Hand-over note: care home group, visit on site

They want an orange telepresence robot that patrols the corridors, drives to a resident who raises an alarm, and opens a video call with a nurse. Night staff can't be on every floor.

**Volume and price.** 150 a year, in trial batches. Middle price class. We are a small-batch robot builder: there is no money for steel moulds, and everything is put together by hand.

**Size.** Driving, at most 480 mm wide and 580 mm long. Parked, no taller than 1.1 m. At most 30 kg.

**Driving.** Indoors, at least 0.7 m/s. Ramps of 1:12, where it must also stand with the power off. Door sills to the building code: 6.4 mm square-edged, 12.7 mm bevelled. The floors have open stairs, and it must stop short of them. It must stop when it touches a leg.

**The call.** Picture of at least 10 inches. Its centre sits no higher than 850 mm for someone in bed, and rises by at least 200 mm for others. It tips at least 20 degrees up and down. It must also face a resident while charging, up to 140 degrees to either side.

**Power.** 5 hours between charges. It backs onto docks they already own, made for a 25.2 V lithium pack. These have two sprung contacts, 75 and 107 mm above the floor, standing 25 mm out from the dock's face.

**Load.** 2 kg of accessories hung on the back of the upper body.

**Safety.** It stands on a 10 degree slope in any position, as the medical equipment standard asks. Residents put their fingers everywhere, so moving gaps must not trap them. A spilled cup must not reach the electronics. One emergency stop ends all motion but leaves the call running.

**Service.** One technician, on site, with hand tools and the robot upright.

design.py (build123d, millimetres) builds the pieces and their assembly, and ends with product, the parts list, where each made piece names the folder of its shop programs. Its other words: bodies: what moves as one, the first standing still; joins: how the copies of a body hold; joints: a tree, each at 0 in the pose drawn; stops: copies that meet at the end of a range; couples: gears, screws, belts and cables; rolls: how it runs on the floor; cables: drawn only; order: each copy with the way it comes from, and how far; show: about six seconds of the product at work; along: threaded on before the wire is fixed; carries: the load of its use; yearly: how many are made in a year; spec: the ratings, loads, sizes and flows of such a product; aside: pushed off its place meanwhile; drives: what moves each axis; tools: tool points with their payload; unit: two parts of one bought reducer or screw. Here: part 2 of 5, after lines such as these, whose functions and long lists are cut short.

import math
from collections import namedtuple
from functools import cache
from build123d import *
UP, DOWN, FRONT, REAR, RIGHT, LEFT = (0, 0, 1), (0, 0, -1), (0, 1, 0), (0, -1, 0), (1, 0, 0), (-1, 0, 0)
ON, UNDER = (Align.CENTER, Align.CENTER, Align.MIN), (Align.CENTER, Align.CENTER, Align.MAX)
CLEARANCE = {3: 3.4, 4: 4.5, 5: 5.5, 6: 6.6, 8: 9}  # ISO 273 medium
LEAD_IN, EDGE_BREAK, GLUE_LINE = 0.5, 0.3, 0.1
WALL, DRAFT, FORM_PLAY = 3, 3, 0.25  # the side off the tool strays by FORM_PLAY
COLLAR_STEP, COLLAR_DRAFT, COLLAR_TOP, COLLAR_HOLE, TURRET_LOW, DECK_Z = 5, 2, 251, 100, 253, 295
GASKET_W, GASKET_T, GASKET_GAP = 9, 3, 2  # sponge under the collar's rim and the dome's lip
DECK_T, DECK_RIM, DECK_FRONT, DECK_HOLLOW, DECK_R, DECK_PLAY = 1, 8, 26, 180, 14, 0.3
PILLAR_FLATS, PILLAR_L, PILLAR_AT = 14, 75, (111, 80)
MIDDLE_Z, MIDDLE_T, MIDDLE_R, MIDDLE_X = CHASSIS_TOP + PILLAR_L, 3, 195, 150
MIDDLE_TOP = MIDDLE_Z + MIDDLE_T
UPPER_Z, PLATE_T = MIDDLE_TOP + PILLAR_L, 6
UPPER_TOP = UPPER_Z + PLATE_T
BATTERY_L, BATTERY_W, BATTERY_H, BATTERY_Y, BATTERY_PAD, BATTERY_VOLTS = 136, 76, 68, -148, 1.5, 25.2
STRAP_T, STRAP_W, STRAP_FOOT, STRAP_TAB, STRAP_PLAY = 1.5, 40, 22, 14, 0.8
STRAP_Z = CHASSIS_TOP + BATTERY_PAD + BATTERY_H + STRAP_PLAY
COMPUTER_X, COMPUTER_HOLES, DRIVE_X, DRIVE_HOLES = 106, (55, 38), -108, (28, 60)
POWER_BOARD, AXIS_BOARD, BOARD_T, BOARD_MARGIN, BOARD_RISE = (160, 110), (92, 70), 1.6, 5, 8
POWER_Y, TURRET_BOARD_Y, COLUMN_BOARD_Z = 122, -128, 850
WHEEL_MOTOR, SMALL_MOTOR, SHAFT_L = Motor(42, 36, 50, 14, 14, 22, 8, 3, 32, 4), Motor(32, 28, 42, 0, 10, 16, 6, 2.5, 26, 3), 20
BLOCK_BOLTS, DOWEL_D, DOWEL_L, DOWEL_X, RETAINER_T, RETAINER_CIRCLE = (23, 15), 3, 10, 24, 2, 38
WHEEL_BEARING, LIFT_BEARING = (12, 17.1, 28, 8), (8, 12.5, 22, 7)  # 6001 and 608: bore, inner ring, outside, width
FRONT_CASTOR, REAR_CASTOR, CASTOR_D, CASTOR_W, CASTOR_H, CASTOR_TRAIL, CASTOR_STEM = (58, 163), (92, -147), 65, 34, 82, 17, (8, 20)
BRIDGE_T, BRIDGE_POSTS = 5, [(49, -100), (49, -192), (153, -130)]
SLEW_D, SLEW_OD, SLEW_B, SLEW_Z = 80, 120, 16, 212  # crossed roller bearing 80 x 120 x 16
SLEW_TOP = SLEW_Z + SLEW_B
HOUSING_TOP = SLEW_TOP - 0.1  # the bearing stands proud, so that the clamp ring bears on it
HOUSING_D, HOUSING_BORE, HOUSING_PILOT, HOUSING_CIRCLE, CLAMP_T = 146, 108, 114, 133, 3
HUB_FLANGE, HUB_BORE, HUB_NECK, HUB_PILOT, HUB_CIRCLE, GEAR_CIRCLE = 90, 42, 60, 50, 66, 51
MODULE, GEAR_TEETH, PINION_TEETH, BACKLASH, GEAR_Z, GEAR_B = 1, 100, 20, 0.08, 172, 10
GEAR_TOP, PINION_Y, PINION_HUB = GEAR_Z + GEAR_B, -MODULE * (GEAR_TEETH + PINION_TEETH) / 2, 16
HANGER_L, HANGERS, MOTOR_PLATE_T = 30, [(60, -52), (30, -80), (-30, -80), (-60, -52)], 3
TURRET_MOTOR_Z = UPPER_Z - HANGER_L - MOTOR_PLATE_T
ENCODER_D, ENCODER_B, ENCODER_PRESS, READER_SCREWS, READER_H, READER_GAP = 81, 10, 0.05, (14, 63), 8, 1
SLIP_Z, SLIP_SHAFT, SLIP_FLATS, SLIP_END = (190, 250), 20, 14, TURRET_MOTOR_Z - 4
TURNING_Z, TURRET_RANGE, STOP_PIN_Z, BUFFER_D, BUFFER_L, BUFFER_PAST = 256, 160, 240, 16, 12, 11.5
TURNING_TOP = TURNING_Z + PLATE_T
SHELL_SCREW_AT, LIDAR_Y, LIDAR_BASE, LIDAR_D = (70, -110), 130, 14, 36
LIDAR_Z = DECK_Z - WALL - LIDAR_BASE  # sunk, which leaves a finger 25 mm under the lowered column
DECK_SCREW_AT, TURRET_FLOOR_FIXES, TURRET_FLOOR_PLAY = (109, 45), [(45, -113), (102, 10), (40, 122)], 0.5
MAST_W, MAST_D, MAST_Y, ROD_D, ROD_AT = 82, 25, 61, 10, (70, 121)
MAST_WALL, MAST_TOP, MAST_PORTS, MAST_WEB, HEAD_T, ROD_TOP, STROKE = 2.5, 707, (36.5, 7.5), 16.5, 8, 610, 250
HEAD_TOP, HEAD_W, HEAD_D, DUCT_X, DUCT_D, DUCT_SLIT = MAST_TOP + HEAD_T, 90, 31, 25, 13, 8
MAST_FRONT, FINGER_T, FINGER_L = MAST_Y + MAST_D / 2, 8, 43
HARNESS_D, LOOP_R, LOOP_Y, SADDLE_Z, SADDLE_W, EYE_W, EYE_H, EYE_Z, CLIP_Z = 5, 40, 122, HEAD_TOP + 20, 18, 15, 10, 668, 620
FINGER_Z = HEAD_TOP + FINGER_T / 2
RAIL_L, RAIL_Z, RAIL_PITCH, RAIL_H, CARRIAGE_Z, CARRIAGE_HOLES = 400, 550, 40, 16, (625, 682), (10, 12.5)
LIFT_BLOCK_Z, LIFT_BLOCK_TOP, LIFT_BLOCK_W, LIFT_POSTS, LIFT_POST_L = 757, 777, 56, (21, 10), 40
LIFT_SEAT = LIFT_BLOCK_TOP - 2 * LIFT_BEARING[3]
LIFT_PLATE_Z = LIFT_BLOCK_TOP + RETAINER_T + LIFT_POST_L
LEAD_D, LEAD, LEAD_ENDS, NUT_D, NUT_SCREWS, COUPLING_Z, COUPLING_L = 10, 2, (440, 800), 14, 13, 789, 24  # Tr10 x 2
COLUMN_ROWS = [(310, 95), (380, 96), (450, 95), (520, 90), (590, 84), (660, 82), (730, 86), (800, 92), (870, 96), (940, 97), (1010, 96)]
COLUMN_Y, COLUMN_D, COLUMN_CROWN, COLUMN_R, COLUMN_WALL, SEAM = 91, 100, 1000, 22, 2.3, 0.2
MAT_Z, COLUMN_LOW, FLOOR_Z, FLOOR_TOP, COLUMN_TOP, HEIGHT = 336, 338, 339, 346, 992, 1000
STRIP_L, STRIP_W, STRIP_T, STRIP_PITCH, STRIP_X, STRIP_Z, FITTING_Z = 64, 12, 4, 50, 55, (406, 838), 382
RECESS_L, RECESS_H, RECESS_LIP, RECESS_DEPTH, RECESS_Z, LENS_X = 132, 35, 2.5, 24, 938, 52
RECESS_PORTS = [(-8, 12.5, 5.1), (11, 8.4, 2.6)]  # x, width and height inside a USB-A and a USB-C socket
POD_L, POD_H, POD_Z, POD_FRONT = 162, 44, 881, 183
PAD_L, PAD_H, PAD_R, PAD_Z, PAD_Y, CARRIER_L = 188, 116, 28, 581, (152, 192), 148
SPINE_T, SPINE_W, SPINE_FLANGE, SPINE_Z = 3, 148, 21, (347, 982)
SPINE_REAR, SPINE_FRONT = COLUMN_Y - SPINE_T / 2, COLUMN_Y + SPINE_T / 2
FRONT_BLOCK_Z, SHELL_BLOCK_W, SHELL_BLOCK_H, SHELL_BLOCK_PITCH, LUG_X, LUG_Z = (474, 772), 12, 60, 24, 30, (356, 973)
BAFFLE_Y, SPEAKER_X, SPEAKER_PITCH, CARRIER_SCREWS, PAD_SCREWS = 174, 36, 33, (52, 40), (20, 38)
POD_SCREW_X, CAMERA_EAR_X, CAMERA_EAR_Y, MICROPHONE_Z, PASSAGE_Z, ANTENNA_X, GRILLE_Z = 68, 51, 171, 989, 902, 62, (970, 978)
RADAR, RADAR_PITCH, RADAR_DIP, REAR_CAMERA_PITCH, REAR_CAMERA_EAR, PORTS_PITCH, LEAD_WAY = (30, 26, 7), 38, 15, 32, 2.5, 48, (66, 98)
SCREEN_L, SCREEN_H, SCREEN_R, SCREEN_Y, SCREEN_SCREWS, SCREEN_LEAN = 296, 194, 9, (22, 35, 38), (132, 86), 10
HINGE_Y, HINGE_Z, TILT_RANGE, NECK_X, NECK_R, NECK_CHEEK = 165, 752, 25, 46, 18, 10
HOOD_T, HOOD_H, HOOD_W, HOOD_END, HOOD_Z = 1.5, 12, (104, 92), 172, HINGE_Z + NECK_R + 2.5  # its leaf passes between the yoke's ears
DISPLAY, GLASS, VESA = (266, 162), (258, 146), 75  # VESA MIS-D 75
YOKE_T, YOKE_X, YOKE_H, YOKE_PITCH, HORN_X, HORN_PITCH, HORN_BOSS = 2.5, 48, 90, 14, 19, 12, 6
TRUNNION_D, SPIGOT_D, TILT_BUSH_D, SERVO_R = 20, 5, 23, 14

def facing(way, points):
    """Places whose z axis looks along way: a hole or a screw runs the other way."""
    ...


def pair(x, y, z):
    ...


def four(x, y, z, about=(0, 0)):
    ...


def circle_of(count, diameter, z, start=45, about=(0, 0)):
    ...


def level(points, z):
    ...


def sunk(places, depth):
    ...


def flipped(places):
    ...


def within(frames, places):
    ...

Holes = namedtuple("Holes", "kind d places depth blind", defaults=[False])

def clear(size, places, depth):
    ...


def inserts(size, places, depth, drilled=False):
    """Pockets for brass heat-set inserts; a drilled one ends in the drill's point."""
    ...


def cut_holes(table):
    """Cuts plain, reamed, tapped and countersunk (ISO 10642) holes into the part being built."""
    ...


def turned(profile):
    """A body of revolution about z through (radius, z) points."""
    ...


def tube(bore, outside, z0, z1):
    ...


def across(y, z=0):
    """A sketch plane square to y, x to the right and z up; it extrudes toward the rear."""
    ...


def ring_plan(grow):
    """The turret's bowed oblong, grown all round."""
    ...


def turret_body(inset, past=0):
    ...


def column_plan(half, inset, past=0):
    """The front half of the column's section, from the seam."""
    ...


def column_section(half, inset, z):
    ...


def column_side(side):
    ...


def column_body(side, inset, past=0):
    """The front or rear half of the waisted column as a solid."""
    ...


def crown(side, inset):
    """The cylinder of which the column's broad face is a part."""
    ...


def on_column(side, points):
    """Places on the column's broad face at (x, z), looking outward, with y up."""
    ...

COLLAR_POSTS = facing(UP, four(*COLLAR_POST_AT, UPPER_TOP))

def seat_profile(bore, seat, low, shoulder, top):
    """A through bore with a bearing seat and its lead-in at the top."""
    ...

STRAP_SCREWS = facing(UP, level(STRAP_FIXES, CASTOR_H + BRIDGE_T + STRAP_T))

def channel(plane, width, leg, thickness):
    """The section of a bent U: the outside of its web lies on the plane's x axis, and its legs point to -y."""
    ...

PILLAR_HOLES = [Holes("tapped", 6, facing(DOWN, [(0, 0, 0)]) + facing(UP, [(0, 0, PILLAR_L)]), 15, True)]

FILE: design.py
def make_pillar():
    with BuildPart() as pillar:
        with BuildSketch():
            RegularPolygon(PILLAR_FLATS / 2, 6, major_radius=False)
        extrude(amount=PILLAR_L)
        cut_holes(PILLAR_HOLES)
    return pillar.part


def make_battery_strap():
    """The battery slides in under it from behind, as far as its tab."""
    top, foot, side = STRAP_Z + STRAP_T, CASTOR_H + BRIDGE_T, BATTERY_W / 2 + 0.3
    with BuildPart() as strap:
        with BuildSketch(across(BATTERY_Y)) as hat:
            Polygon((0, top), (0, top - STRAP_T), (side, top - STRAP_T), (side, foot), (side + STRAP_FOOT, foot), (side + STRAP_FOOT, foot + STRAP_T),
                    (side + STRAP_T, foot + STRAP_T), (side + STRAP_T, top), align=None)
            for x, z, radius in ((side, top - STRAP_T, 1), (side + STRAP_T, top, 2), (side, foot, 2), (side + STRAP_T, foot + STRAP_T, 1)):
                fillet(hat.vertices().sort_by_distance((x, z))[0], radius * STRAP_T)
            mirror(about=Plane.YZ)
        extrude(amount=STRAP_W / 2, both=True)
        tab = channel(Plane((0, BATTERY_Y, top), FRONT, RIGHT), BATTERY_L + 0.6 + 2 * STRAP_T, STRAP_TAB, STRAP_T)
        extrude(tab, amount=STRAP_W / 4, both=True)
        split(bisect_by=across(BATTERY_Y - STRAP_W / 2), keep=Keep.BOTTOM)
        cut_holes([clear(3, STRAP_SCREWS, STRAP_T)])
    return strap.part


def board_holes(size):
    """A post in each corner, and two more under the middle of a long board."""
    x, y = size[0] / 2 - BOARD_MARGIN, size[1] / 2 - BOARD_MARGIN
    return facing(UP, four(x, y, BOARD_T) + [(0, y, BOARD_T), (0, -y, BOARD_T)] * (size == POWER_BOARD))


def board(size):
    with BuildPart() as pcb:
        with BuildSketch():
            Rectangle(*size)
        extrude(amount=BOARD_T)
        cut_holes([Holes("plain", 3.2, board_holes(size), BOARD_T)])
    return pcb.part


def make_power_board():
    return board(POWER_BOARD)


def make_axis_board():
    return board(AXIS_BOARD)


POWER_BOARD_AT, COMPUTER_AT = Pos(0, POWER_Y, MIDDLE_TOP + BOARD_RISE), Location((COMPUTER_X, 0, MIDDLE_TOP), (0, 0, 90))
AXIS_BOARDS_AT = [Pos(0, TURRET_BOARD_Y, MIDDLE_TOP + BOARD_RISE), Location((0, SPINE_FRONT + BOARD_RISE, COLUMN_BOARD_Z), (-90, 0, 0))]
BASE_BOARD_SCREWS = within([POWER_BOARD_AT], board_holes(POWER_BOARD)) + within(AXIS_BOARDS_AT[:1], board_holes(AXIS_BOARD))
BASE_BOARD_POSTS = sunk(BASE_BOARD_SCREWS, BOARD_T + BOARD_RISE)
UNIT_SCREWS = facing(UP, four(*COMPUTER_HOLES[::-1], MIDDLE_TOP + 3, (COMPUTER_X, 0)) + four(*DRIVE_HOLES, MIDDLE_TOP + 3, (DRIVE_X, 0)))
MIDDLE_PLATE_HOLES = [clear(6, facing(UP, four(*PILLAR_AT, MIDDLE_TOP)), MIDDLE_T), Holes("tapped", 3, BASE_BOARD_POSTS + sunk(UNIT_SCREWS, 3), MIDDLE_T)]


def make_middle_plate():
    with BuildPart() as plate:
        with BuildSketch(Plane.XY.offset(MIDDLE_Z)) as plan:
            Circle(MIDDLE_R)
            Rectangle(2 * MIDDLE_X, 3 * MIDDLE_R, mode=Mode.INTERSECT)
            fillet(plan.vertices(), 20)
            with Locations((0, -12)):  # for the turret motor and the cables
                RectangleRounded(96, 144, 20, mode=Mode.SUBTRACT)
            with GridLocations(226, 228, 2, 2):  # for leads and air
                Circle(19, mode=Mode.SUBTRACT)
            with Locations((0, TURRET_BOARD_Y - 10), *pair(88, 0, 0)):  # lightening windows
                RectangleRounded(56, 84, 12, mode=Mode.SUBTRACT)
        extrude(amount=MIDDLE_T)
        cut_holes(MIDDLE_PLATE_HOLES)
    return plate.part


# ---------------------------------------------------------------- turret joint

UPPER_SCREWS = facing(UP, four(*PILLAR_AT, UPPER_TOP))
HOUSING_SCREWS = facing(UP, circle_of(8, HOUSING_CIRCLE, SLEW_TOP + CLAMP_T, 22.5))
HANGERS_AT = facing(DOWN, level(HANGERS, UPPER_Z))
HANGER_SCREWS = facing(DOWN, level(HANGERS, TURRET_MOTOR_Z))
READER_FIXES = facing(DOWN, pair(*READER_SCREWS, UPPER_Z - READER_H))
TURRET_MOTOR_SCREWS = facing(UP, circle_of(4, SMALL_MOTOR.circle, TURRET_MOTOR_Z + MOTOR_PLATE_T, about=(0, PINION_Y)))
PINION_AT = Location((0, PINION_Y, 0), (0, 0, 180 / PINION_TEETH))
PINION_SET_SCREW = facing(RIGHT, [(PINION_HUB / 2, 0, GEAR_Z - 5)])
GEAR_SCREWS = facing(DOWN, circle_of(4, GEAR_CIRCLE, GEAR_Z))
HUB_SCREWS = facing(UP, circle_of(8, HUB_CIRCLE, TURNING_Z, 22.5))
TURNING_SCREWS = facing(UP, circle_of(8, HUB_CIRCLE, TURNING_TOP))
STOP_PIN_AT = facing(FRONT, [(0, HUB_FLANGE / 2, STOP_PIN_Z)])
SLIP_SET_SCREW = facing(REAR, [(0, -HUB_FLANGE / 2, STOP_PIN_Z)])
TURRET_BUFFERS = [Rot(Z=way * (TURRET_RANGE + BUFFER_PAST)) * Pos(0, HOUSING_CIRCLE / 2, SLEW_TOP + CLAMP_T) for way in (1, -1)]
UPPER_PLATE_HOLES = [Holes("countersunk", 6, UPPER_SCREWS, PLATE_T), Holes("tapped", 3, COLLAR_POSTS + sunk(READER_FIXES, READER_H), PLATE_T),
                     Holes("tapped", 4, HANGERS_AT + sunk(HOUSING_SCREWS, SLEW_TOP + CLAMP_T - UPPER_TOP), PLATE_T)]


def make_upper_plate():
    with BuildPart() as plate:
        with BuildSketch(Plane.XY.offset(UPPER_Z)):
            add(ring_plan(GASKET_W))
            Circle(HOUSING_PILOT / 2 + 0.15, mode=Mode.SUBTRACT)
            with GridLocations(0, 238, 1, 2):  # for leads and air
                RectangleRounded(132, 64, 20, mode=Mode.SUBTRACT)
            with GridLocations(2 * COMPUTER_X, 0, 2, 1):
                SlotOverall(100, 36, rotation=90, mode=Mode.SUBTRACT)
        extrude(amount=PLATE_T)
        cut_holes(UPPER_PLATE_HOLES)
    return plate.part


# Turned rings: each list runs from an end face inward, as (radius, z)
Ring = namedtuple("Ring", "top_outside top_inside low_outside low_inside")
HOUSING = Ring([(HOUSING_D / 2 - LEAD_IN, HOUSING_TOP), (HOUSING_D / 2, HOUSING_TOP - LEAD_IN)],
               [(SLEW_OD / 2 + LEAD_IN, HOUSING_TOP), (SLEW_OD / 2, HOUSING_TOP - LEAD_IN), (SLEW_OD / 2, SLEW_Z), (HOUSING_BORE / 2, SLEW_Z)],
               [(HOUSING_PILOT / 2 - LEAD_IN, UPPER_TOP - 3), (HOUSING_PILOT / 2, UPPER_TOP - 3 + LEAD_IN), (HOUSING_PILOT / 2, UPPER_TOP), (HOUSING_D / 2, UPPER_TOP)],
               [(HOUSING_BORE / 2, UPPER_TOP - 3)])
HUB_TOP, HUB_LOW, CAP_LOW, ENCODER_SEAT = SLEW_TOP - 4.5, GEAR_TOP - 2, SLEW_TOP - 4, (HUB_NECK + ENCODER_PRESS) / 2
HUB_END = HUB_LOW + 0.1  # short of the gear's recess, so that the gear clamps the code ring against its shoulder
HUB = Ring([(SLEW_D / 2 - LEAD_IN, HUB_TOP), (SLEW_D / 2, HUB_TOP - LEAD_IN), (SLEW_D / 2, SLEW_Z), (HUB_FLANGE / 2, SLEW_Z)],
           [(HUB_BORE / 2 + LEAD_IN, HUB_TOP), (HUB_BORE / 2, HUB_TOP - LEAD_IN), (HUB_BORE / 2, HUB_END)],
           [(ENCODER_SEAT - LEAD_IN, HUB_END), (ENCODER_SEAT, HUB_END + LEAD_IN), (ENCODER_SEAT, UPPER_Z), (HUB_FLANGE / 2, UPPER_Z)], [])
HUB_CLAMP = Ring([(HUB_PILOT / 2 - LEAD_IN, TURNING_Z + 4), (HUB_PILOT / 2, TURNING_Z + 4 - LEAD_IN), (HUB_PILOT / 2, TURNING_Z), (HUB_FLANGE / 2, TURNING_Z)],
                 [(HUB_BORE / 2 + 1, TURNING_Z + 4), (HUB_BORE / 2, TURNING_Z + 3), (HUB_BORE / 2, CAP_LOW)],
                 [(SLEW_D / 2 - 0.02 - LEAD_IN, CAP_LOW), (SLEW_D / 2 - 0.02, CAP_LOW + LEAD_IN), (SLEW_D / 2 - 0.02, SLEW_TOP), (HUB_FLANGE / 2, SLEW_TOP)], [])
GEAR_TIP, PINION_TIP = MODULE * (GEAR_TEETH / 2 + 1), MODULE * (PINION_TEETH / 2 + 1)
GEAR = Ring([(GEAR_TIP, GEAR_TOP)], [(HUB_NECK / 2 + 0.05, GEAR_TOP), (HUB_NECK / 2 + 0.05, HUB_LOW), (HUB_BORE / 2, HUB_LOW), (HUB_BORE / 2, GEAR_Z)], [(GEAR_TIP, GEAR_Z)], [])
PINION = Ring([(PINION_TIP, GEAR_TOP + 1)], [(SMALL_MOTOR.shaft / 2, GEAR_TOP + 1), (SMALL_MOTOR.shaft / 2, GEAR_Z - 9)],
              [(PINION_HUB / 2 - LEAD_IN, GEAR_Z - 9), (PINION_HUB / 2, GEAR_Z - 9 + LEAD_IN), (PINION_HUB / 2, GEAR_Z - 1), (PINION_TIP, GEAR_Z - 1)], [])
BEARING_HOUSING_HOLES = [clear(4, sunk(HOUSING_SCREWS, CLAMP_T), SLEW_TOP - UPPER_TOP), Holes("tapped", 6, sunk(TURRET_BUFFERS, CLAMP_T), 12, True)]
TURRET_HUB_HOLES = [Holes("tapped", 4, sunk(HUB_SCREWS, TURNING_Z - HUB_TOP) + sunk(GEAR_SCREWS, HUB_END - GEAR_Z), 10, True)]
HUB_CLAMP_HOLES = [Holes("countersunk", 4, HUB_SCREWS, TURNING_Z - CAP_LOW), Holes("tapped", 4, sunk(TURNING_SCREWS, PLATE_T), 8, True), Holes("tapped", 6, STOP_PIN_AT, 13, True),
                   Holes("plain", 5.2, SLIP_SET_SCREW, 11), Holes("tapped", 5, sunk(SLIP_SET_SCREW, 11), 14)]
TURRET_GEAR_HOLES = [clear(4, GEAR_SCREWS, HUB_LOW - GEAR_Z)]
PINION_HOLES = [Holes("tapped", 3, PINION_SET_SCREW, 6)]


def involute_outline(teeth):
    """Spur teeth of 20 degrees, one of them on the x axis."""
    pitch = MODULE * teeth / 2
    base, root, tip = pitch * math.cos(math.radians(20)), pitch - 1.25 * MODULE, pitch + MODULE
    unrolled = lambda r: math.sqrt(max(r / base, 1) ** 2 - 1) - math.acos(min(base / r, 1))
    half = lambda r: (math.pi * MODULE / 2 - BACKLASH) / (2 * pitch) + unrolled(pitch) - unrolled(r)
    flank = lambda k, side, r: (r * math.cos(math.tau * k / teeth + side * half(r)), r * math.sin(math.tau * k / teeth + side * half(r)))
    with BuildSketch() as outline:
        with BuildLine():
            for k in range(teeth):
                for side in (-1, 1):
                    ThreePointArc(*[flank(k, side, r) for r in (max(root, base), pitch, tip)])
                    if root < base:
                        Line(flank(k, side, root), flank(k, side, base))
                Line(flank(k, -1, tip), flank(k, 1, tip))
                Line(flank(k, 1, root), flank(k + 1, -1, root))
        make_face()
    return outline.sketch


def turned_ring(ring, holes, teeth=0):
    with BuildPart() as body:
        add(turned([*ring.top_outside, *ring.low_outside[::-1], *ring.low_inside, *ring.top_inside[::-1]]))
        if teeth:
            extrude(involute_outline(teeth), amount=UPPER_Z, dir=UP, mode=Mode.INTERSECT)
        cut_holes(holes)
    return body.part


def make_bearing_housing():
    return turned_ring(HOUSING, BEARING_HOUSING_HOLES)


def make_turret_hub():
    return turned_ring(HUB, TURRET_HUB_HOLES)


def make_hub_clamp():
    return turned_ring(HUB_CLAMP, HUB_CLAMP_HOLES)


def make_turret_gear():
    return turned_ring(GEAR, TURRET_GEAR_HOLES, GEAR_TEETH)


def make_pinion():
    return turned_ring(PINION, PINION_HOLES, PINION_TEETH)


CLAMP_RING_HOLES = [clear(4, HOUSING_SCREWS, CLAMP_T), clear(6, TURRET_BUFFERS, CLAMP_T)]


def make_clamp_ring():
    with BuildPart() as ring:
        add(tube(HOUSING_BORE, HOUSING_D, SLEW_TOP, SLEW_TOP + CLAMP_T))
        cut_holes(CLAMP_RING_HOLES)
    return ring.part


TURRET_MOTOR_PLATE_HOLES = [Holes("countersunk", 3, TURRET_MOTOR_SCREWS, MOTOR_PLATE_T)]


def make_turret_motor_plate():
    with BuildPart() as plate:
        with BuildSketch(Plane.XY.offset(TURRET_MOTOR_Z)):
            Polygon(*HANGERS[::-1], align=None)
            offset(amount=10)
            SlotCenterPoint((0, PINION_Y / 2), (0, 0), SLIP_SHAFT + 16)
            RectangleRounded(SLIP_FLATS + 0.2, SLIP_SHAFT + 4, 2, mode=Mode.SUBTRACT)  # keeps the slip ring's shaft from turning
            with Locations((0, PINION_Y)):
                Circle(SMALL_MOTOR.boss / 2 + 0.15, mode=Mode.SUBTRACT)
            with Locations(*HANGERS):  # the plate slides 1 each way, to set the gears' backlash with a shim
                SlotCenterToCenter(2, CLEARANCE[4], rotation=90, mode=Mode.SUBTRACT)
        extrude(amount=MOTOR_PLATE_T)
        cut_holes(TURRET_MOTOR_PLATE_HOLES)
    return plate.part


MAST_SCREWS = facing(DOWN, four(*MAST_PORTS, TURNING_Z, (0, MAST_Y)))
ROD_SCREWS = facing(DOWN, pair(*ROD_AT, TURNING_Z))
SHELL_POSTS = facing(UP, pair(*DECK_SCREW_AT, TURNING_TOP) + pair(*SHELL_SCREW_AT, TURNING_TOP))
TURRET_FLOOR_T = TURNING_Z - TURRET_LOW
TURRET_FLOOR_SCREWS = facing(DOWN, [p for at in TURRET_FLOOR_FIXES for p in pair(*at, TURRET_LOW)])
TURRET_FLOOR_HOLES = [Holes("countersunk", 3, TURRET_FLOOR_SCREWS, TURRET_FLOOR_T)]
TURNING_PLATE_HOLES = [clear(4, TURNING_SCREWS, PLATE_T), Holes("countersunk", 5, MAST_SCREWS + ROD_SCREWS, PLATE_T),
                       Holes("tapped", 3, SHELL_POSTS + sunk(TURRET_FLOOR_SCREWS, TURRET_FLOOR_T), PLATE_T)]


def make_turning_plate():
    corners = [SHELL_SCREW_AT, DECK_SCREW_AT, ROD_AT]
    with BuildPart() as plate:
        with BuildSketch(Plane.XY.offset(TURNING_Z)):
            Polygon(*corners, *[(-x, y) for x, y in corners[::-1]], align=None)
            offset(amount=11)
            Circle(HUB_PILOT / 2 + 0.15, mode=Mode.SUBTRACT)
            with Locations((0, -80)):
                RectangleRounded(110, 50, 15, mode=Mode.SUBTRACT)
        extrude(amount=PLATE_T)
        cut_holes(TURNING_PLATE_HOLES)
    return plate.part


def make_turret_floor():
    """Flush in the shell's rim, it leaves a finger no opening where the turret swings out over the collar"""
    with BuildPart() as floor:
        with BuildSketch(Plane.XY.offset(TURRET_LOW)):
            add(ring_plan(-WALL - TURRET_FLOOR_PLAY))
            Circle(HUB_FLANGE / 2 + TURRET_FLOOR_PLAY, mode=Mode.SUBTRACT)
        extrude(amount=TURRET_FLOOR_T)
        cut_holes(TURRET_FLOOR_HOLES)
    return floor.part


# ---------------------------------------------------------------- turret shell, deck, mast and rods

DECK_SCREWS = facing(UP, pair(*DECK_SCREW_AT, DECK_Z))
SHELL_SCREWS = facing(UP, pair(*SHELL_SCREW_AT, DECK_Z - DECK_T))
LIDAR_AT, LIDAR_HOLES = Pos(0, LIDAR_Y, LIDAR_Z), facing(UP, four(18, 18, LIDAR_BASE))
LIDAR_SCREWS = sunk(within([LIDAR_AT], LIDAR_HOLES), -WALL)
TURRET_SHELL_HOLES = [clear(3, DECK_SCREWS + LIDAR_SCREWS, WALL), Holes("countersunk", 3, SHELL_SCREWS, WALL),
                      Holes("plain", ROD_D + 1, facing(UP, pair(*ROD_AT, DECK_Z)), WALL)]


def mast_outline(z, play):
    with BuildSketch(Plane((0, MAST_Y, z), RIGHT, UP)) as outline:
        RectangleRounded(MAST_W + 2 * play, MAST_D + 2 * play, 3 + play)
    return outline.sketch


def lidar_opening():
    with BuildSketch(Plane((0, LIDAR_Y, DECK_Z), RIGHT, UP)) as outline:
        Circle(LIDAR_D / 2 + 1)
    return outline.sketch


def deck_outline(play):
    with BuildSketch(Plane.XY.offset(DECK_Z)) as outline:
        add(ring_plan(-DECK_RIM - play))
        with Locations((0, DECK_FRONT + DECK_HOLLOW)):
            Circle(DECK_HOLLOW + play, mode=Mode.SUBTRACT)
        fillet(outline.vertices().group_by(Axis.Y)[-1], DECK_R - play)
    return outline.sketch


def make_turret_shell():
    with BuildPart() as shell:
        add(turret_body(0))
        add(turret_body(WALL, 1), mode=Mode.SUBTRACT)
        extrude(deck_outline(0), amount=-DECK_T, mode=Mode.SUBTRACT)
        extrude(mast_outline(DECK_Z, 0.5), amount=-WALL, mode=Mode.SUBTRACT)
        extrude(lidar_opening(), amount=-WALL, mode=Mode.SUBTRACT)
        cut_holes(TURRET_SHELL_HOLES)
    return shell.part


def make_deck():
    with BuildPart() as deck:
        extrude(deck_outline(DECK_PLAY), amount=-DECK_T)
        cut_holes([clear(3, DECK_SCREWS, DECK_T)])
    return deck.part


HEAD_SCREWS = facing(UP, four(*MAST_PORTS, HEAD_TOP, (0, MAST_Y)))
CARRIAGES_AT = [Plane((0, SPINE_REAR, z), UP, REAR).location for z in CARRIAGE_Z]
CARRIAGE_THREADS = facing(UP, four(*CARRIAGE_HOLES, RAIL_H))
CARRIAGE_SCREWS = sunk(within(CARRIAGES_AT, CARRIAGE_THREADS), -MAST_WALL)
DUCT_Z = TURNING_TOP + 18
DUCT_IN, DUCT_OUT = facing(REAR, [(-DUCT_X, MAST_Y - MAST_D / 2, DUCT_Z)]), facing(UP, [(-DUCT_X, MAST_Y, HEAD_TOP)])
MAST_HOLES = [Holes("tapped", 5, sunk(MAST_SCREWS, PLATE_T) + sunk(HEAD_SCREWS, HEAD_T), 16, True),
              Holes("plain", 6.5, sunk(CARRIAGE_SCREWS, MAST_WALL - MAST_D), MAST_WALL), clear(3, CARRIAGE_SCREWS, MAST_WALL),  # access for the driver
              Holes("plain", DUCT_D, DUCT_IN, MAST_WALL)]  # the harness enters


def mast_section():
    """Three chambers, for the lead screw and the harness, and a boss in each corner."""
    inside, boss = MAST_D / 2 - MAST_WALL, MAST_PORTS[0] - 4.5
    with BuildSketch() as section:
        RectangleRounded(MAST_W, MAST_D, 3)
        Rectangle(2 * boss, 2 * inside, mode=Mode.SUBTRACT)
        Rectangle(MAST_W - 2 * MAST_WALL, 2 * (MAST_PORTS[1] - 4.5), mode=Mode.SUBTRACT)
        with GridLocations(2 * MAST_WEB + 1, 0, 2, 1):
            Rectangle(2, 2 * inside)
        fillet([v for wire in section.face().inner_wires() for v in wire.vertices()], 1)
    return section.sketch


def mast_slit():
    """The harness is drawn through the open mast with its plugs on, and laid into its hole from below"""
    with BuildSketch(across(MAST_Y - MAST_D / 2, TURNING_TOP)) as slit:
        with Locations((-DUCT_X, 0)):
            SlotCenterToCenter(2 * (DUCT_Z - TURNING_TOP), DUCT_SLIT, rotation=90)
    return slit.sketch


def make_mast():
    with BuildPart() as mast:
        extrude(Pos(0, MAST_Y, TURNING_TOP) * mast_section(), amount=MAST_TOP - TURNING_TOP)
        extrude(mast_slit(), amount=-MAST_WALL, mode=Mode.SUBTRACT)
        cut_holes(MAST_HOLES)
    return mast.part


ROD_L = ROD_TOP - TURNING_TOP
ROD_TIP = [(ROD_D / 2 - 1, ROD_L), (ROD_D / 2, ROD_L - 1)]
GUIDE_ROD_HOLES = [Holes("tapped", 5, facing(DOWN, [(0, 0, 0)]), 12, True)]


def make_guide_rod():
    with BuildPart() as rod:
        add(turned([(0, ROD_L), *ROD_TIP, (ROD_D / 2, 0), (0, 0)]))
        cut_holes(GUIDE_ROD_HOLES)
    return rod.part


# ---------------------------------------------------------------- lift

LIFT_AXIS = Pos(Y=MAST_Y)
NUT_FIXES = facing(UP, pair(NUT_SCREWS, MAST_Y, HEAD_TOP + 5))
FINGER_SCREWS = sunk(HEAD_SCREWS[::2], -FINGER_T)
LIFT_POSTS_AT = facing(UP, four(*LIFT_POSTS, LIFT_BLOCK_TOP + RETAINER_T, (0, MAST_Y)))
LIFT_PLATE_SCREWS = sunk(LIFT_POSTS_AT, -LIFT_POST_L - MOTOR_PLATE_T)
LIFT_MOTOR_SCREWS = facing(DOWN, circle_of(4, SMALL_MOTOR.circle, LIFT_PLATE_Z, about=(0, MAST_Y)))
LIFT_BLOCK_SCREWS = facing(FRONT, pair(18, SPINE_FRONT, (LIFT_BLOCK_Z + LIFT_BLOCK_TOP) / 2))
COUPLING_THREADS = facing(RIGHT, [(9, 0, COUPLING_Z + 5), (9, 0, COUPLING_Z + COUPLING_L - 5)])
GUIDE_SCREWS = facing(FRONT, [(way * 4 - DUCT_X, MAST_Y + HEAD_D / 2 + 5, MAST_TOP + HEAD_T / 2) for way in (1, -1)])

MAST_HEAD_HOLES = [Holes("drilled", CLEARANCE[5], HEAD_SCREWS, HEAD_T), Holes("tapped", 3, sunk(NUT_FIXES, 5), HEAD_T),
                   Holes("plain", NUT_D + 0.5, facing(UP, [(0, MAST_Y, HEAD_TOP)]), HEAD_T), Holes("plain", DUCT_D, DUCT_OUT, HEAD_T), Holes("tapped", 3, sunk(GUIDE_SCREWS, 5), 6, True)]


def make_mast_head():
    with BuildPart() as head:
        with BuildSketch(Plane((0, MAST_Y, MAST_TOP), RIGHT, UP)):
            RectangleRounded(HEAD_W, HEAD_D, 8)
            with Locations((-DUCT_X, 0)):  # the harness is laid in from behind
                Rectangle(DUCT_SLIT, HEAD_D, align=(Align.CENTER, Align.MAX), mode=Mode.SUBTRACT)
        extrude(amount=HEAD_T)
        cut_holes(MAST_HEAD_HOLES)
    return head.part


STOP_FINGER_HOLES = [Holes("drilled", CLEARANCE[5], FINGER_SCREWS, FINGER_T)]


def make_stop_finger():
    """It reaches through the spine, where it works the limit sensors and meets the buffers."""
    with BuildPart() as finger:
        with BuildSketch(Plane((DUCT_X - FINGER_T / 2, MAST_Y, HEAD_TOP), RIGHT, UP)) as plan:
            Rectangle((HEAD_W + FINGER_T) / 2 - DUCT_X, HEAD_D, align=(Align.MIN, Align.CENTER))
            Rectangle(FINGER_T, FINGER_L, align=Align.MIN)
            fillet(plan.vertices(), 2)
        extrude(amount=FINGER_T)
        cut_holes(STOP_FINGER_HOLES)
    return finger.part


LIFT_BLOCK_BORE = LIFT_BEARING[2] - 4
LIFT_BLOCK_HOLES = [Holes("tapped", 3, sunk(LIFT_POSTS_AT, RETAINER_T), 7, True), Holes("tapped", 5, sunk(LIFT_BLOCK_SCREWS, SPINE_T), 11, True)]


def make_lift_block():
    with BuildPart() as block:
        with BuildSketch(Plane((0, SPINE_REAR, LIFT_BLOCK_Z), RIGHT, UP)):
            RectangleRounded(LIFT_BLOCK_W, SPINE_REAR - MAST_Y + HEAD_D / 2, 3, align=(Align.CENTER, Align.MAX))
        extrude(amount=LIFT_BLOCK_TOP - LIFT_BLOCK_Z)
        add(LIFT_AXIS * turned(seat_profile(LIFT_BLOCK_BORE, LIFT_BEARING[2], LIFT_BLOCK_Z, LIFT_SEAT, LIFT_BLOCK_TOP)), mode=Mode.SUBTRACT)  # H7 for two 608
        cut_holes(LIFT_BLOCK_HOLES)
    return block.part


def lift_plate(z, thickness, bore, holes):
    with BuildPart() as plate:
        with BuildSketch(Plane((0, MAST_Y, z), RIGHT, UP)):
            RectangleRounded(LIFT_BLOCK_W, HEAD_D, 3)
            Circle(bore / 2, mode=Mode.SUBTRACT)
        extrude(amount=thickness)
        cut_holes(holes)
    return plate.part


LIFT_MOTOR_PLATE_HOLES = [clear(3, LIFT_PLATE_SCREWS, MOTOR_PLATE_T), Holes("countersunk", 3, LIFT_MOTOR_SCREWS, MOTOR_PLATE_T)]


def make_lift_retainer():
    return lift_plate(LIFT_BLOCK_TOP, RETAINER_T, LIFT_BLOCK_BORE, [clear(3, LIFT_POSTS_AT, RETAINER_T)])


def make_lift_motor_plate():
    return lift_plate(LIFT_PLATE_Z, MOTOR_PLATE_T, SMALL_MOTOR.boss + 0.3, LIFT_MOTOR_PLATE_HOLES)


# ---------------------------------------------------------------- frame of the column

RAIL_SCREWS = facing(REAR, [(0, SPINE_REAR - 5.5, RAIL_Z - RAIL_L / 2 + RAIL_PITCH * (k + 0.5)) for k in range(RAIL_L // RAIL_PITCH)])
SHELL_BLOCK_FIXES = facing(REAR, [(STRIP_X, SPINE_REAR, way * SHELL_BLOCK_PITCH / 2) for way in (1, -1)])
REAR_BLOCKS, FRONT_BLOCKS = ([column_side(side) * Location((0, -COLUMN_Y, z), (0, turn, 0)) for z in rows for turn in (0, 180)] for side, rows in ((REAR, STRIP_Z), (FRONT, FRONT_BLOCK_Z)))
BLOCK_SCREWS = within(REAR_BLOCKS + FRONT_BLOCKS, SHELL_BLOCK_FIXES)
FLOOR_SCREWS, CAP_SCREWS = (facing(FRONT, pair(LUG_X, SPINE_FRONT, z)) for z in LUG_Z)
NECK_SCREWS = facing(REAR, [p for z in (HINGE_Z - 10, HINGE_Z + 10) for p in pair(NECK_X - NECK_CHEEK / 2, SPINE_REAR, z)])
COLUMN_BOARD_SCREWS = within(AXIS_BOARDS_AT[1:], board_holes(AXIS_BOARD))
COLUMN_BOARD_POSTS = sunk(COLUMN_BOARD_SCREWS, BOARD_T + BOARD_RISE)
LIFT_BUFFERS = facing(FRONT, [(DUCT_X, SPINE_FRONT, FINGER_Z - STROKE / 2 + way * (STROKE + FINGER_T + BUFFER_D) / 2) for way in (1, -1)])
CLIP_SCREW = facing(FRONT, [(LOOP_R + EYE_W, SPINE_FRONT + 3, CLIP_Z)])
LIMITS_AT = [Plane((DUCT_X + 13, SPINE_FRONT, z), UP, FRONT).location for z in (FINGER_Z - 4, FINGER_Z - STROKE + 4)]
LIMIT_SCREWS = within(LIMITS_AT, facing(UP, pair(12, 0, 2)))
USB_HUB_AT = Plane((52, SPINE_FRONT, 935), UP, FRONT).location
USB_HUB_SCREWS = within([USB_HUB_AT], facing(UP, pair(26, 0, 2)))
REAR_CAMERAS_AT, PORTS_AT = [Plane(p, UP, REAR).location for p in pair(LENS_X, SPINE_REAR, RECESS_Z)], across(SPINE_REAR, RECESS_Z).location
REAR_CAMERA_SCREWS = within(REAR_CAMERAS_AT, facing(UP, pair(REAR_CAMERA_PITCH / 2, 0, REAR_CAMERA_EAR)))
PORTS_SCREWS = within([PORTS_AT], facing(UP, pair(PORTS_PITCH / 2, 0, 2)))
SPINE_HOLES = [clear(3, sunk(RAIL_SCREWS, 5.5) + BLOCK_SCREWS + FLOOR_SCREWS + CAP_SCREWS, SPINE_T), clear(4, NECK_SCREWS, SPINE_T),
               clear(5, LIFT_BLOCK_SCREWS, SPINE_T), clear(6, LIFT_BUFFERS, SPINE_T),
               Holes("tapped", 3, COLUMN_BOARD_POSTS + sunk(LIMIT_SCREWS + PORTS_SCREWS + USB_HUB_SCREWS, 2) + sunk(REAR_CAMERA_SCREWS, REAR_CAMERA_EAR) + sunk(CLIP_SCREW, 3), SPINE_T)]


def make_spine():
    with BuildPart() as spine:
        extrude(channel(Plane((0, SPINE_REAR, SPINE_Z[0]), LEFT, UP), SPINE_W, SPINE_FLANGE, SPINE_T), amount=SPINE_Z[1] - SPINE_Z[0])
        with BuildSketch(across(SPINE_FRONT)):
            with Locations((DUCT_X, FINGER_Z - STROKE / 2)):  # the mast's stop finger runs here
                RectangleRounded(FINGER_T + 3, STROKE + FINGER_T + 3, 1.5)
            with Locations((-DUCT_X, (MAST_TOP + SADDLE_Z - STROKE) / 2)):  # the harness guide runs here
                RectangleRounded(SADDLE_W + 2, STROKE + 46, 4)
            with Locations((0, PASSAGE_Z)):  # leads of the lift motor, the rear cameras and the ports
                SlotOverall(70, 24)
            with Locations((0, 620)):
                with GridLocations(2 * STRIP_X - 8, 100, 2, 2):
                    SlotOverall(84, 18, rotation=90)
        extrude(amount=SPINE_T, mode=Mode.SUBTRACT)
        cut_holes(SPINE_HOLES)
    return spine.part


NUT_STRIP_HOLES = [Holes("tapped", 3, sunk(RAIL_SCREWS, 5.5 + SPINE_T), SPINE_T)]


def make_nut_strip():
    with BuildPart() as strip:
        with BuildSketch(across(SPINE_FRONT, RAIL_Z)):
            RectangleRounded(12, RAIL_L - 24, 2)
        extrude(amount=-SPINE_T)
        cut_holes(NUT_STRIP_HOLES)
    return strip.part


def harness_eye(x, z, y):
    """A stalk from y whose eye grips both cables of the harness; they snap in one after the other."""
    with BuildPart() as eye:
        with BuildSketch(Plane((x, LOOP_Y, z), RIGHT, UP)):
            with Locations((0, HARNESS_D)):
                RectangleRounded(EYE_W, LOOP_Y + HARNESS_D - y, 1, align=(Align.CENTER, Align.MAX))
            SlotOverall(2 * HARNESS_D + 0.4, HARNESS_D, mode=Mode.SUBTRACT)
            Rectangle(HARNESS_D - 0.6, 2 * HARNESS_D, align=(Align.CENTER, Align.MIN), mode=Mode.SUBTRACT)
        extrude(amount=EYE_H / 2, both=True)
    return eye.part


def make_cable_clip():
    """It takes the pull of the harness's loop off the plugs."""
    with BuildPart() as clip:
        add(harness_eye(LOOP_R, CLIP_Z, SPINE_FRONT))
        with Locations((LOOP_R, SPINE_FRONT, CLIP_Z)):
            Box(EYE_W + 5, 3, EYE_H, align=(Align.MIN, Align.MIN, Align.CENTER))
        cut_holes([clear(3, CLIP_SCREW, 3)])
    return clip.part


def make_harness_guide():
    """A saddle with cheeks carries the harness through the spine's slot, and an eye holds the fixed end of its loop."""
    root, low, under = MAST_Y + HEAD_D / 2, MAST_TOP - 2, LOOP_Y - HARNESS_D / 2
    with BuildPart() as guide:
        for x, width, grow in ((0, SADDLE_W, -HARNESS_D / 2), (SADDLE_W / 2 - 1, 2, 4), (1 - SADDLE_W / 2, 2, 4)):
            with BuildSketch(Plane((x - DUCT_X, LOOP_Y + grow, SADDLE_Z + grow), FRONT, RIGHT)) as side:
                Rectangle(LOOP_Y + grow - root, SADDLE_Z + grow - (HEAD_TOP if x else low), align=Align.MAX)
                fillet(side.vertices().sort_by_distance((0, 0))[0], 3.3 * HARNESS_D + grow)
            extrude(amount=width / 2, both=True)
        with BuildSketch(across(under)):
            Polygon((SADDLE_W / 2 - DUCT_X, low), (-SADDLE_W / 2 - DUCT_X, low), (-EYE_W / 2 - LOOP_R, EYE_Z + EYE_H / 2), (EYE_W / 2 - LOOP_R, EYE_Z + EYE_H / 2), align=None)
        extrude(amount=6)
        add(harness_eye(-LOOP_R, EYE_Z, under - 7))
        cut_holes([clear(3, GUIDE_SCREWS, 5), Holes("plain", 6, sunk(GUIDE_SCREWS, root - under), under - root)])
    return guide.part


SHELL_BLOCK_HOLES = [Holes("tapped", 3, sunk(SHELL_BLOCK_FIXES, SPINE_T) + sunk(on_column(FRONT, [(STRIP_X, way * STRIP_PITCH / 2) for way in (1, -1)]), COLUMN_WALL + 0.2), 11, True),
                     Holes("plain", 22, facing(RIGHT, [(STRIP_X + SHELL_BLOCK_W / 2, SPINE_FRONT + 26, 0)]), SHELL_BLOCK_W)]


def make_shell_block():
    with BuildPart() as block:
        with Locations((STRIP_X, SPINE_FRONT, 0)):
            Box(SHELL_BLOCK_W, COLUMN_D / 2, SHELL_BLOCK_H, align=(Align.CENTER, Align.MIN, Align.CENTER))
        split(bisect_by=Plane(SHELL_BLOCK_HOLES[0].places[-1]), keep=Keep.BOTTOM)
        cut_holes(SHELL_BLOCK_HOLES)
    return block.part


# ---------------------------------------------------------------- shells and fittings of the column

STRIPS_AT = on_column(REAR, [(x, z) for z in STRIP_Z for x in (STRIP_X, -STRIP_X)])
STRIP_HOLES = [Holes("countersunk", 3, facing(UP, [(0, way * STRIP_PITCH / 2, STRIP_T) for way in (1, -1)]), STRIP_T),
               Holes("tapped", 3, facing(UP, [(0, way * STRIP_PITCH / 4, STRIP_T) for way in (1, -1)]), STRIP_T)]  # the inner pair takes accessories
STRIP_SCREWS = within(STRIPS_AT, STRIP_HOLES[0].places)
FRONT_SCREWS = on_column(FRONT, [(x, z + way * STRIP_PITCH / 2) for x in (STRIP_X, -STRIP_X) for z in FRONT_BLOCK_Z for way in (1, -1)])
FITTING_AT = on_column(REAR, [(0, FITTING_Z)])
POD_SEATS = on_column(FRONT, [(POD_SCREW_X, POD_Z), (-POD_SCREW_X, POD_Z)])
CARRIER_SEATS = on_column(FRONT, [p[:2] for p in four(*CARRIER_SCREWS, 0, (0, PAD_Z))])
REAR_SHELL_HOLES = [clear(3, sunk(STRIP_SCREWS, STRIP_T), WALL), clear(4, FITTING_AT, WALL)]
FRONT_SHELL_HOLES = [clear(3, FRONT_SCREWS + POD_SEATS + CARRIER_SEATS, WALL), Holes("plain", 12, on_column(FRONT, [(0, POD_Z), (0, PAD_Z)]), WALL),
                     Holes("plain", 4, on_column(FRONT, [(x, z) for x in range(-40, 41, 8) for z in GRILLE_Z]), WALL)]  # grille for sound and air


def recess_outline(y, grow=0):
    with BuildSketch(across(y, RECESS_Z)) as outline:
        SlotOverall(RECESS_L + 2 * grow, RECESS_H + 2 * grow)
    return outline.sketch


def recess_opening():
    return recess_outline(COLUMN_Y - COLUMN_D / 2, RECESS_LIP + SEAM)


def neck_opening():
    with BuildSketch(across(COLUMN_Y + COLUMN_D / 2, HINGE_Z)) as outline:
        RectangleRounded(2 * NECK_X + 6, 2 * NECK_R + 4, 4)
    return outline.sketch


def column_shell(side, opening, holes):
    with BuildPart() as shell:
        add(column_body(side, 0, -SEAM))
        add(column_body(side, COLUMN_WALL, 5), mode=Mode.SUBTRACT)
        with Locations((0, COLUMN_Y, COLUMN_LOW + SEAM)):
            Box(3 * COLUMN_D, 3 * COLUMN_D, COLUMN_TOP - COLUMN_LOW - 2 * SEAM, align=ON, mode=Mode.INTERSECT)
        extrude(opening, amount=10, both=True, mode=Mode.SUBTRACT)
        cut_holes(holes)
    return shell.part


def make_rear_shell():
    return column_shell(REAR, recess_opening(), REAR_SHELL_HOLES)


def make_front_shell():
    return column_shell(FRONT, neck_opening(), FRONT_SHELL_HOLES)


def make_drip_hood():
    """It sheds a spill ahead of the tilt joint, and is soft, so that it traps no finger against the yoke."""
    with BuildPart() as hood:
        with Locations((0, COLUMN_Y, HOOD_Z)):
            Box(HOOD_W[0], COLUMN_D, HOOD_H, align=(Align.CENTER, Align.MIN, Align.MIN))
        add(crown(FRONT, -HOOD_T), mode=Mode.INTERSECT)
        with Locations((0, COLUMN_Y, HOOD_Z)):
            Box(HOOD_W[1], HOOD_END - COLUMN_Y, HOOD_T, align=(Align.CENTER, Align.MIN, Align.MIN))
        add(crown(FRONT, 0), mode=Mode.SUBTRACT)
    return hood.part


def make_strip():
    with BuildPart() as strip:
        with BuildSketch():
            SlotOverall(STRIP_L, STRIP_W, rotation=90)
        extrude(amount=STRIP_T)
        cut_holes(STRIP_HOLES)
    return strip.part


RECESS_FLOOR = COLUMN_Y - COLUMN_D / 2 + RECESS_DEPTH


def make_camera_bezel():
    mouth = COLUMN_Y - COLUMN_D / 2
    with BuildPart() as bezel:
        loft([recess_outline(mouth, 2), recess_outline(RECESS_FLOOR + 2, -2)])
        extrude(recess_outline(mouth, RECESS_LIP + 4), amount=-7)  # gluing flange
        add(crown(REAR, COLUMN_WALL + 0.2), mode=Mode.INTERSECT)
        extrude(recess_outline(mouth, RECESS_LIP), amount=7, both=True)  # lip, flush with the shell
        add(crown(REAR, 0), mode=Mode.INTERSECT)
        with BuildPart(mode=Mode.SUBTRACT) as pocket:
            loft([recess_outline(mouth - 1), recess_outline(RECESS_FLOOR, -4)])
            fillet(pocket.edges().group_by(Axis.Y)[-1], 3)
        fillet(bezel.edges(Select.NEW), RECESS_LIP)
        with BuildSketch(across(RECESS_FLOOR, RECESS_Z)):
            with GridLocations(2 * LENS_X, 0, 2, 1):
                Circle(4)
            for x, width, height in RECESS_PORTS:
                with Locations((x, 0)):
                    RectangleRounded(width + 2.6, height + 2.6, 1)
        extrude(amount=-2, mode=Mode.SUBTRACT)
    return bezel.part


# The rail alone guides the column; the rods run free, and steady it against a twist.
COLUMN_FLOOR_HOLES = [Holes("reamed", ROD_D + 1, facing(UP, pair(*ROD_AT, FLOOR_TOP)), FLOOR_TOP - FLOOR_Z), inserts(3, sunk(FLOOR_SCREWS, SPINE_T), 11),
                      Holes("plain", 8, facing(UP, [(LEAD_WAY[0], LEAD_WAY[1] + 5, FLOOR_TOP)]), FLOOR_TOP - FLOOR_Z)]
FLOOR_HALF = (COLUMN_ROWS[0][1] + COLUMN_ROWS[1][1]) / 2


def make_column_floor():
    with BuildPart() as floor:
        extrude(column_section(FLOOR_HALF, COLUMN_WALL + 0.6, FLOOR_Z), amount=FLOOR_TOP - FLOOR_Z)
        extrude(column_section(FLOOR_HALF, COLUMN_WALL + 3, FLOOR_Z + 3), amount=FLOOR_TOP - FLOOR_Z, mode=Mode.SUBTRACT)
        with Locations(*pair(*ROD_AT, FLOOR_Z)):
            Cylinder(10, FLOOR_TOP - FLOOR_Z, align=ON)
        extrude(mast_outline(FLOOR_Z, 4), amount=FLOOR_TOP - FLOOR_Z)
        with Locations(*pair(LUG_X, SPINE_REAR, FLOOR_Z)):
            Box(14, 11, LUG_Z[0] + 7 - FLOOR_Z, align=(Align.CENTER, Align.MAX, Align.MIN))
        extrude(mast_outline(FLOOR_Z, 1), amount=FLOOR_TOP - FLOOR_Z, mode=Mode.SUBTRACT)
        cut_holes(COLUMN_FLOOR_HOLES)
    return floor.part


def make_switch_mat():  # a touch from below stops the column's descent
    with BuildPart() as mat:
        extrude(column_section(FLOOR_HALF, COLUMN_WALL + 0.8, MAT_Z), amount=FLOOR_Z - MAT_Z)
        extrude(mast_outline(MAT_Z, 2), amount=FLOOR_Z - MAT_Z, mode=Mode.SUBTRACT)
        cut_holes([Holes("plain", ROD_D + 4, facing(UP, pair(*ROD_AT, FLOOR_Z)), FLOOR_Z - MAT_Z)])
    return mat.part


MICROPHONE_SCREWS = facing(DOWN, [(0, COLUMN_Y + way * 27, MICROPHONE_Z - BOARD_T) for way in (1, -1)])
TOP_CAP_HOLES = [inserts(3, sunk(CAP_SCREWS, SPINE_T), 11), inserts(3, sunk(MICROPHONE_SCREWS, BOARD_T), 7),
                 Holes("plain", 2, facing(UP, circle_of(4, 40, HEIGHT, about=(0, COLUMN_Y))), 4)]  # microphone ports


def make_top_cap():
    half = (COLUMN_ROWS[-1][1] + COLUMN_ROWS[-2][1]) / 2
    with BuildPart() as cap:
        with BuildPart() as front:
            extrude(Pos(0, COLUMN_Y, COLUMN_TOP) * column_plan(half, 0), amount=HEIGHT - COLUMN_TOP)
            fillet(front.edges().group_by(Axis.Z)[-1].sort_by(Axis.Y)[1:], 7)
            mirror(about=across(COLUMN_Y))
        extrude(column_section(half, COLUMN_WALL + 0.8, COLUMN_TOP), amount=-8)
        extrude(column_section(half, COLUMN_WALL + 3, HEIGHT - 3), amount=-20, mode=Mode.SUBTRACT)
        with Locations(*pair(LUG_X, SPINE_REAR, HEIGHT - 3)):
            Box(12, 11, HEIGHT + 4 - LUG_Z[1], align=(Align.CENTER, Align.MAX, Align.MAX))
        with Locations(*sunk(MICROPHONE_SCREWS, BOARD_T)):
            Cylinder(4, HEIGHT - 3 - MICROPHONE_Z, align=UNDER)
        cut_holes(TOP_CAP_HOLES)
    return cap.part


def cushion(length, height, radius, z, y0, y1, edge=0):
    """A rounded oblong on the column's front, from y0 to y1, its front edge rounded."""
    with BuildPart() as body:
        with BuildSketch(across(y0, z)):
            RectangleRounded(length, height, radius)
        extrude(amount=y0 - y1)
        if edge:
            fillet(body.edges().group_by(Axis.Y)[-1], edge)
    return body.part


FRONT_CAMERA_AT = across(CAMERA_EAR_Y, POD_Z).location
FRONT_CAMERA_SCREWS = within([FRONT_CAMERA_AT], facing(UP, pair(CAMERA_EAR_X, 0, 2)))
CAMERA_POD_HOLES = [inserts(3, flipped(POD_SEATS), 10), inserts(3, sunk(FRONT_CAMERA_SCREWS, 2), 8)]


def make_camera_pod():
    with BuildPart() as pod:
        add(cushion(POD_L, POD_H, POD_H / 2 - 1, POD_Z, COLUMN_Y, POD_FRONT, 8))
        add(cushion(2 * POD_SCREW_X - 12, POD_H - 6, 10, POD_Z, COLUMN_Y, CAMERA_EAR_Y), mode=Mode.SUBTRACT)
        add(cushion(91, 26, 10.5, POD_Z, COLUMN_Y, POD_FRONT), mode=Mode.SUBTRACT)
        add(crown(FRONT, 0), mode=Mode.SUBTRACT)
        cut_holes(CAMERA_POD_HOLES)
    return pod.part


SPEAKERS_AT = [Plane(p, RIGHT, FRONT).location for p in pair(SPEAKER_X, BAFFLE_Y, PAD_Z)]
SPEAKER_SCREWS = within(SPEAKERS_AT, facing(UP, four(SPEAKER_PITCH / 2, SPEAKER_PITCH / 2, 1)))
PAD_FIXES = facing(REAR, [(x, BAFFLE_Y - 6, z) for x, z, _ in four(*PAD_SCREWS, 0, (0, PAD_Z))])
RADAR_AT = Location((0, BAFFLE_Y, PAD_Z), (-RADAR_DIP, 0, 0)) * Plane((0, 0, 0), UP, FRONT).location  # under the screen, with only nylon between it and the floor
RADAR_SCREWS = within([RADAR_AT], facing(UP, pair(RADAR_PITCH / 2, 0, 2)))
PAD_CARRIER_HOLES = [inserts(3, flipped(CARRIER_SEATS), 10), inserts(3, sunk(SPEAKER_SCREWS, 1), 6), Holes("plain", 37, SPEAKERS_AT, 6), clear(3, PAD_FIXES, 6),
                     inserts(3, sunk(RADAR_SCREWS, 2), 7), Holes("plain", 11, [RADAR_AT], 9)]
PAD_HOLES = [inserts(3, sunk(PAD_FIXES, 6), 10)]


def make_pad_carrier():  # the speakers' box
    with BuildPart() as carrier:
        add(cushion(CARRIER_L, PAD_H, 16, PAD_Z, COLUMN_Y, PAD_Y[0] - 0.3))
        add(cushion(CARRIER_L - 14, PAD_H - 14, 12, PAD_Z, COLUMN_Y, BAFFLE_Y))
        add(cushion(CARRIER_L - 19, PAD_H - 19, 10, PAD_Z, COLUMN_Y, BAFFLE_Y - 6), mode=Mode.SUBTRACT)
        with BuildSketch(across(BAFFLE_Y, PAD_Z)):
            with Locations(*four(*CARRIER_SCREWS, 0)):
                Circle(5)
        extrude(amount=COLUMN_D / 2)
        with Locations(RADAR_AT * Pos(Z=3)):  # the radar's slanting seat
            Box(RADAR_PITCH + 14, RADAR[1] + 4, 10, align=UNDER)
        with Locations(RADAR_AT):
            Box(RADAR_PITCH + 9, RADAR[1] + 1, 10, align=ON, mode=Mode.SUBTRACT)
        add(crown(FRONT, 0), mode=Mode.SUBTRACT)
        cut_holes(PAD_CARRIER_HOLES)
    return carrier.part


def make_pad():
    with BuildPart() as pad:
        add(cushion(PAD_L, PAD_H, PAD_R, PAD_Z, *PAD_Y, 10))
        fillet(pad.edges().group_by(Axis.Y)[0], 4)
        add(cushion(PAD_L - 5, PAD_H - 5, PAD_R - 2.5, PAD_Z, PAD_Y[0] + 2.5, PAD_Y[1] - 2.5, 7.5), mode=Mode.SUBTRACT)
        add(cushion(CARRIER_L - 13, PAD_H - 13, 12.5, PAD_Z, COLUMN_Y, BAFFLE_Y), mode=Mode.SUBTRACT)
        with Locations(*PAD_HOLES[0].places):
            Cylinder(4, PAD_Y[1] - 1 - BAFFLE_Y, align=UNDER)
        with BuildSketch(across(PAD_Y[1], PAD_Z)):  # sound slots
            with GridLocations(2 * SPEAKER_X, 6, 2, 7):
                SlotOverall(40, 3)
        extrude(amount=3, mode=Mode.SUBTRACT)
        cut_holes(PAD_HOLES)
    return pad.part


# ---------------------------------------------------------------- tilt joint and screen

HINGE = Pos(0, HINGE_Y, HINGE_Z)
SCREEN = HINGE * Rot(X=SCREEN_LEAN)
HINGE_ENDS = [Plane((0, 0, 0), FRONT, way).location for way in (RIGHT, LEFT)]
HORN_SCREWS = facing(UP, pair(HORN_PITCH / 2, 0, YOKE_X - 3.2))
YOKE_SCREWS = facing(UP, [(0, way * YOKE_PITCH / 2, YOKE_X + YOKE_T) for way in (1, -1)])
TILT_BUSHES_AT = within([HINGE], within(HINGE_ENDS, [Pos(Z=NECK_X)]))
SERVO_THREADS = facing(UP, pair(8, -26, SERVO_R))
SERVO_SCREWS = within([HINGE], sunk(SERVO_THREADS, SERVO_R - NECK_R))
VESA_SCREWS = facing(REAR, [(x, SCREEN_Y[0] - YOKE_T, z) for x, z, _ in four(VESA / 2, VESA / 2, 0)])
CORNER_SCREWS = facing(REAR, [(x, SCREEN_Y[0], z) for x, z, _ in four(*SCREEN_SCREWS, 0)])
NECK_HOLES = [Holes("reamed", TILT_BUSH_D + 0.03, TILT_BUSHES_AT, NECK_CHEEK), inserts(4, sunk(NECK_SCREWS, SPINE_T), 15), Holes("countersunk", 3, SERVO_SCREWS, NECK_R - SERVO_R)]


def make_neck():
    side, reach = Plane((0, HINGE_Y, HINGE_Z), FRONT, RIGHT), HINGE_Y - SPINE_FRONT
    with BuildPart() as neck:
        with BuildSketch(side):
            Circle(NECK_R)
            Rectangle(reach, 2 * NECK_R, align=(Align.MAX, Align.CENTER))
        extrude(amount=NECK_X, both=True)
        with BuildSketch(side):  # room for the servo, open behind for the harness
            Circle(SERVO_R + 1)
            Rectangle(reach, 2 * SERVO_R + 2, align=(Align.MAX, Align.CENTER))
            with Locations((-reach, 0)):
                Rectangle(72, 3 * NECK_R)
        extrude(amount=NECK_X - NECK_CHEEK, both=True, mode=Mode.SUBTRACT)
        with Locations((0, HINGE_Y - 26, HINGE_Z + SERVO_R)):  # the servo's seat
            Box(28, 16, 2, align=ON)
        with BuildSketch(Plane((DUCT_X, HINGE_Y - 20, HINGE_Z), RIGHT, DOWN)):  # the screen's lead leaves here
            SlotOverall(20, 10, rotation=90)
        extrude(amount=NECK_R, mode=Mode.SUBTRACT)
        cut_holes(NECK_HOLES)
    return neck.part


TRUNNION_R = TRUNNION_D / 2 - 0.025
TRUNNION_END = [(TRUNNION_R - LEAD_IN, HORN_X), (TRUNNION_R, HORN_X + LEAD_IN)]
SPIGOT_END = YOKE_X + YOKE_T + LEAD_IN
TRUNNION_SPIGOT = [(SPIGOT_D / 2 - LEAD_IN, SPIGOT_END), (SPIGOT_D / 2, SPIGOT_END - LEAD_IN), (SPIGOT_D / 2, YOKE_X), (TRUNNION_R - LEAD_IN, YOKE_X), (TRUNNION_R, YOKE_X - LEAD_IN)]
TRUNNION_HOLES = [Holes("reamed", HORN_BOSS, facing(DOWN, [(0, 0, HORN_X)]), 3, True), clear(3, sunk(HORN_SCREWS, -3.2), YOKE_X - HORN_X),
                  Holes("tapped", 3, sunk(YOKE_SCREWS, YOKE_T), 7, True), Holes("plain", 6, sunk(HORN_SCREWS, -3.2), 3.2)]


def make_trunnion():  # it centres on the servo's horn and is screwed to it first; the yoke then hangs on its spigot
    with BuildPart() as trunnion:
        add(turned([(0, HORN_X), *TRUNNION_END, *TRUNNION_SPIGOT[::-1], (0, SPIGOT_END)]))
        cut_holes(TRUNNION_HOLES)
    return trunnion.part


def make_yoke():
    with BuildPart() as yoke:
        extrude(channel(Plane((0, SCREEN_Y[0], 0), RIGHT, UP), 2 * (YOKE_X + YOKE_T), SCREEN_Y[0] + NECK_R, YOKE_T), amount=YOKE_H / 2, both=True)
        with BuildSketch(Plane.YZ) as ear:
            Polygon((-14, 12), (-14, -12), (6, -YOKE_H / 2), (30, -YOKE_H / 2), (30, YOKE_H / 2), (6, YOKE_H / 2), align=None)
            fillet(ear.vertices().sort_by(Axis.X)[:4], 8)
            SlotCenterPoint((-NECK_R, 0), (0, 0), SPIGOT_D + 0.2, mode=Mode.SUBTRACT)  # slides over the trunnion's spigot
            fillet(ear.vertices().group_by(Axis.X)[0].sort_by(Axis.Y)[1:3], 3)
        extrude(amount=YOKE_H, both=True, mode=Mode.INTERSECT)
        cut_holes([clear(3, within(HINGE_ENDS, YOKE_SCREWS), YOKE_T), clear(4, VESA_SCREWS, YOKE_T)])
    return yoke.part


SCREEN_LEAD_Z = -58
CORNER_HOLES = Holes("countersunk", 3, CORNER_SCREWS, 2.5)  # these and the bezel's pockets are drilled in one jig, so that they match
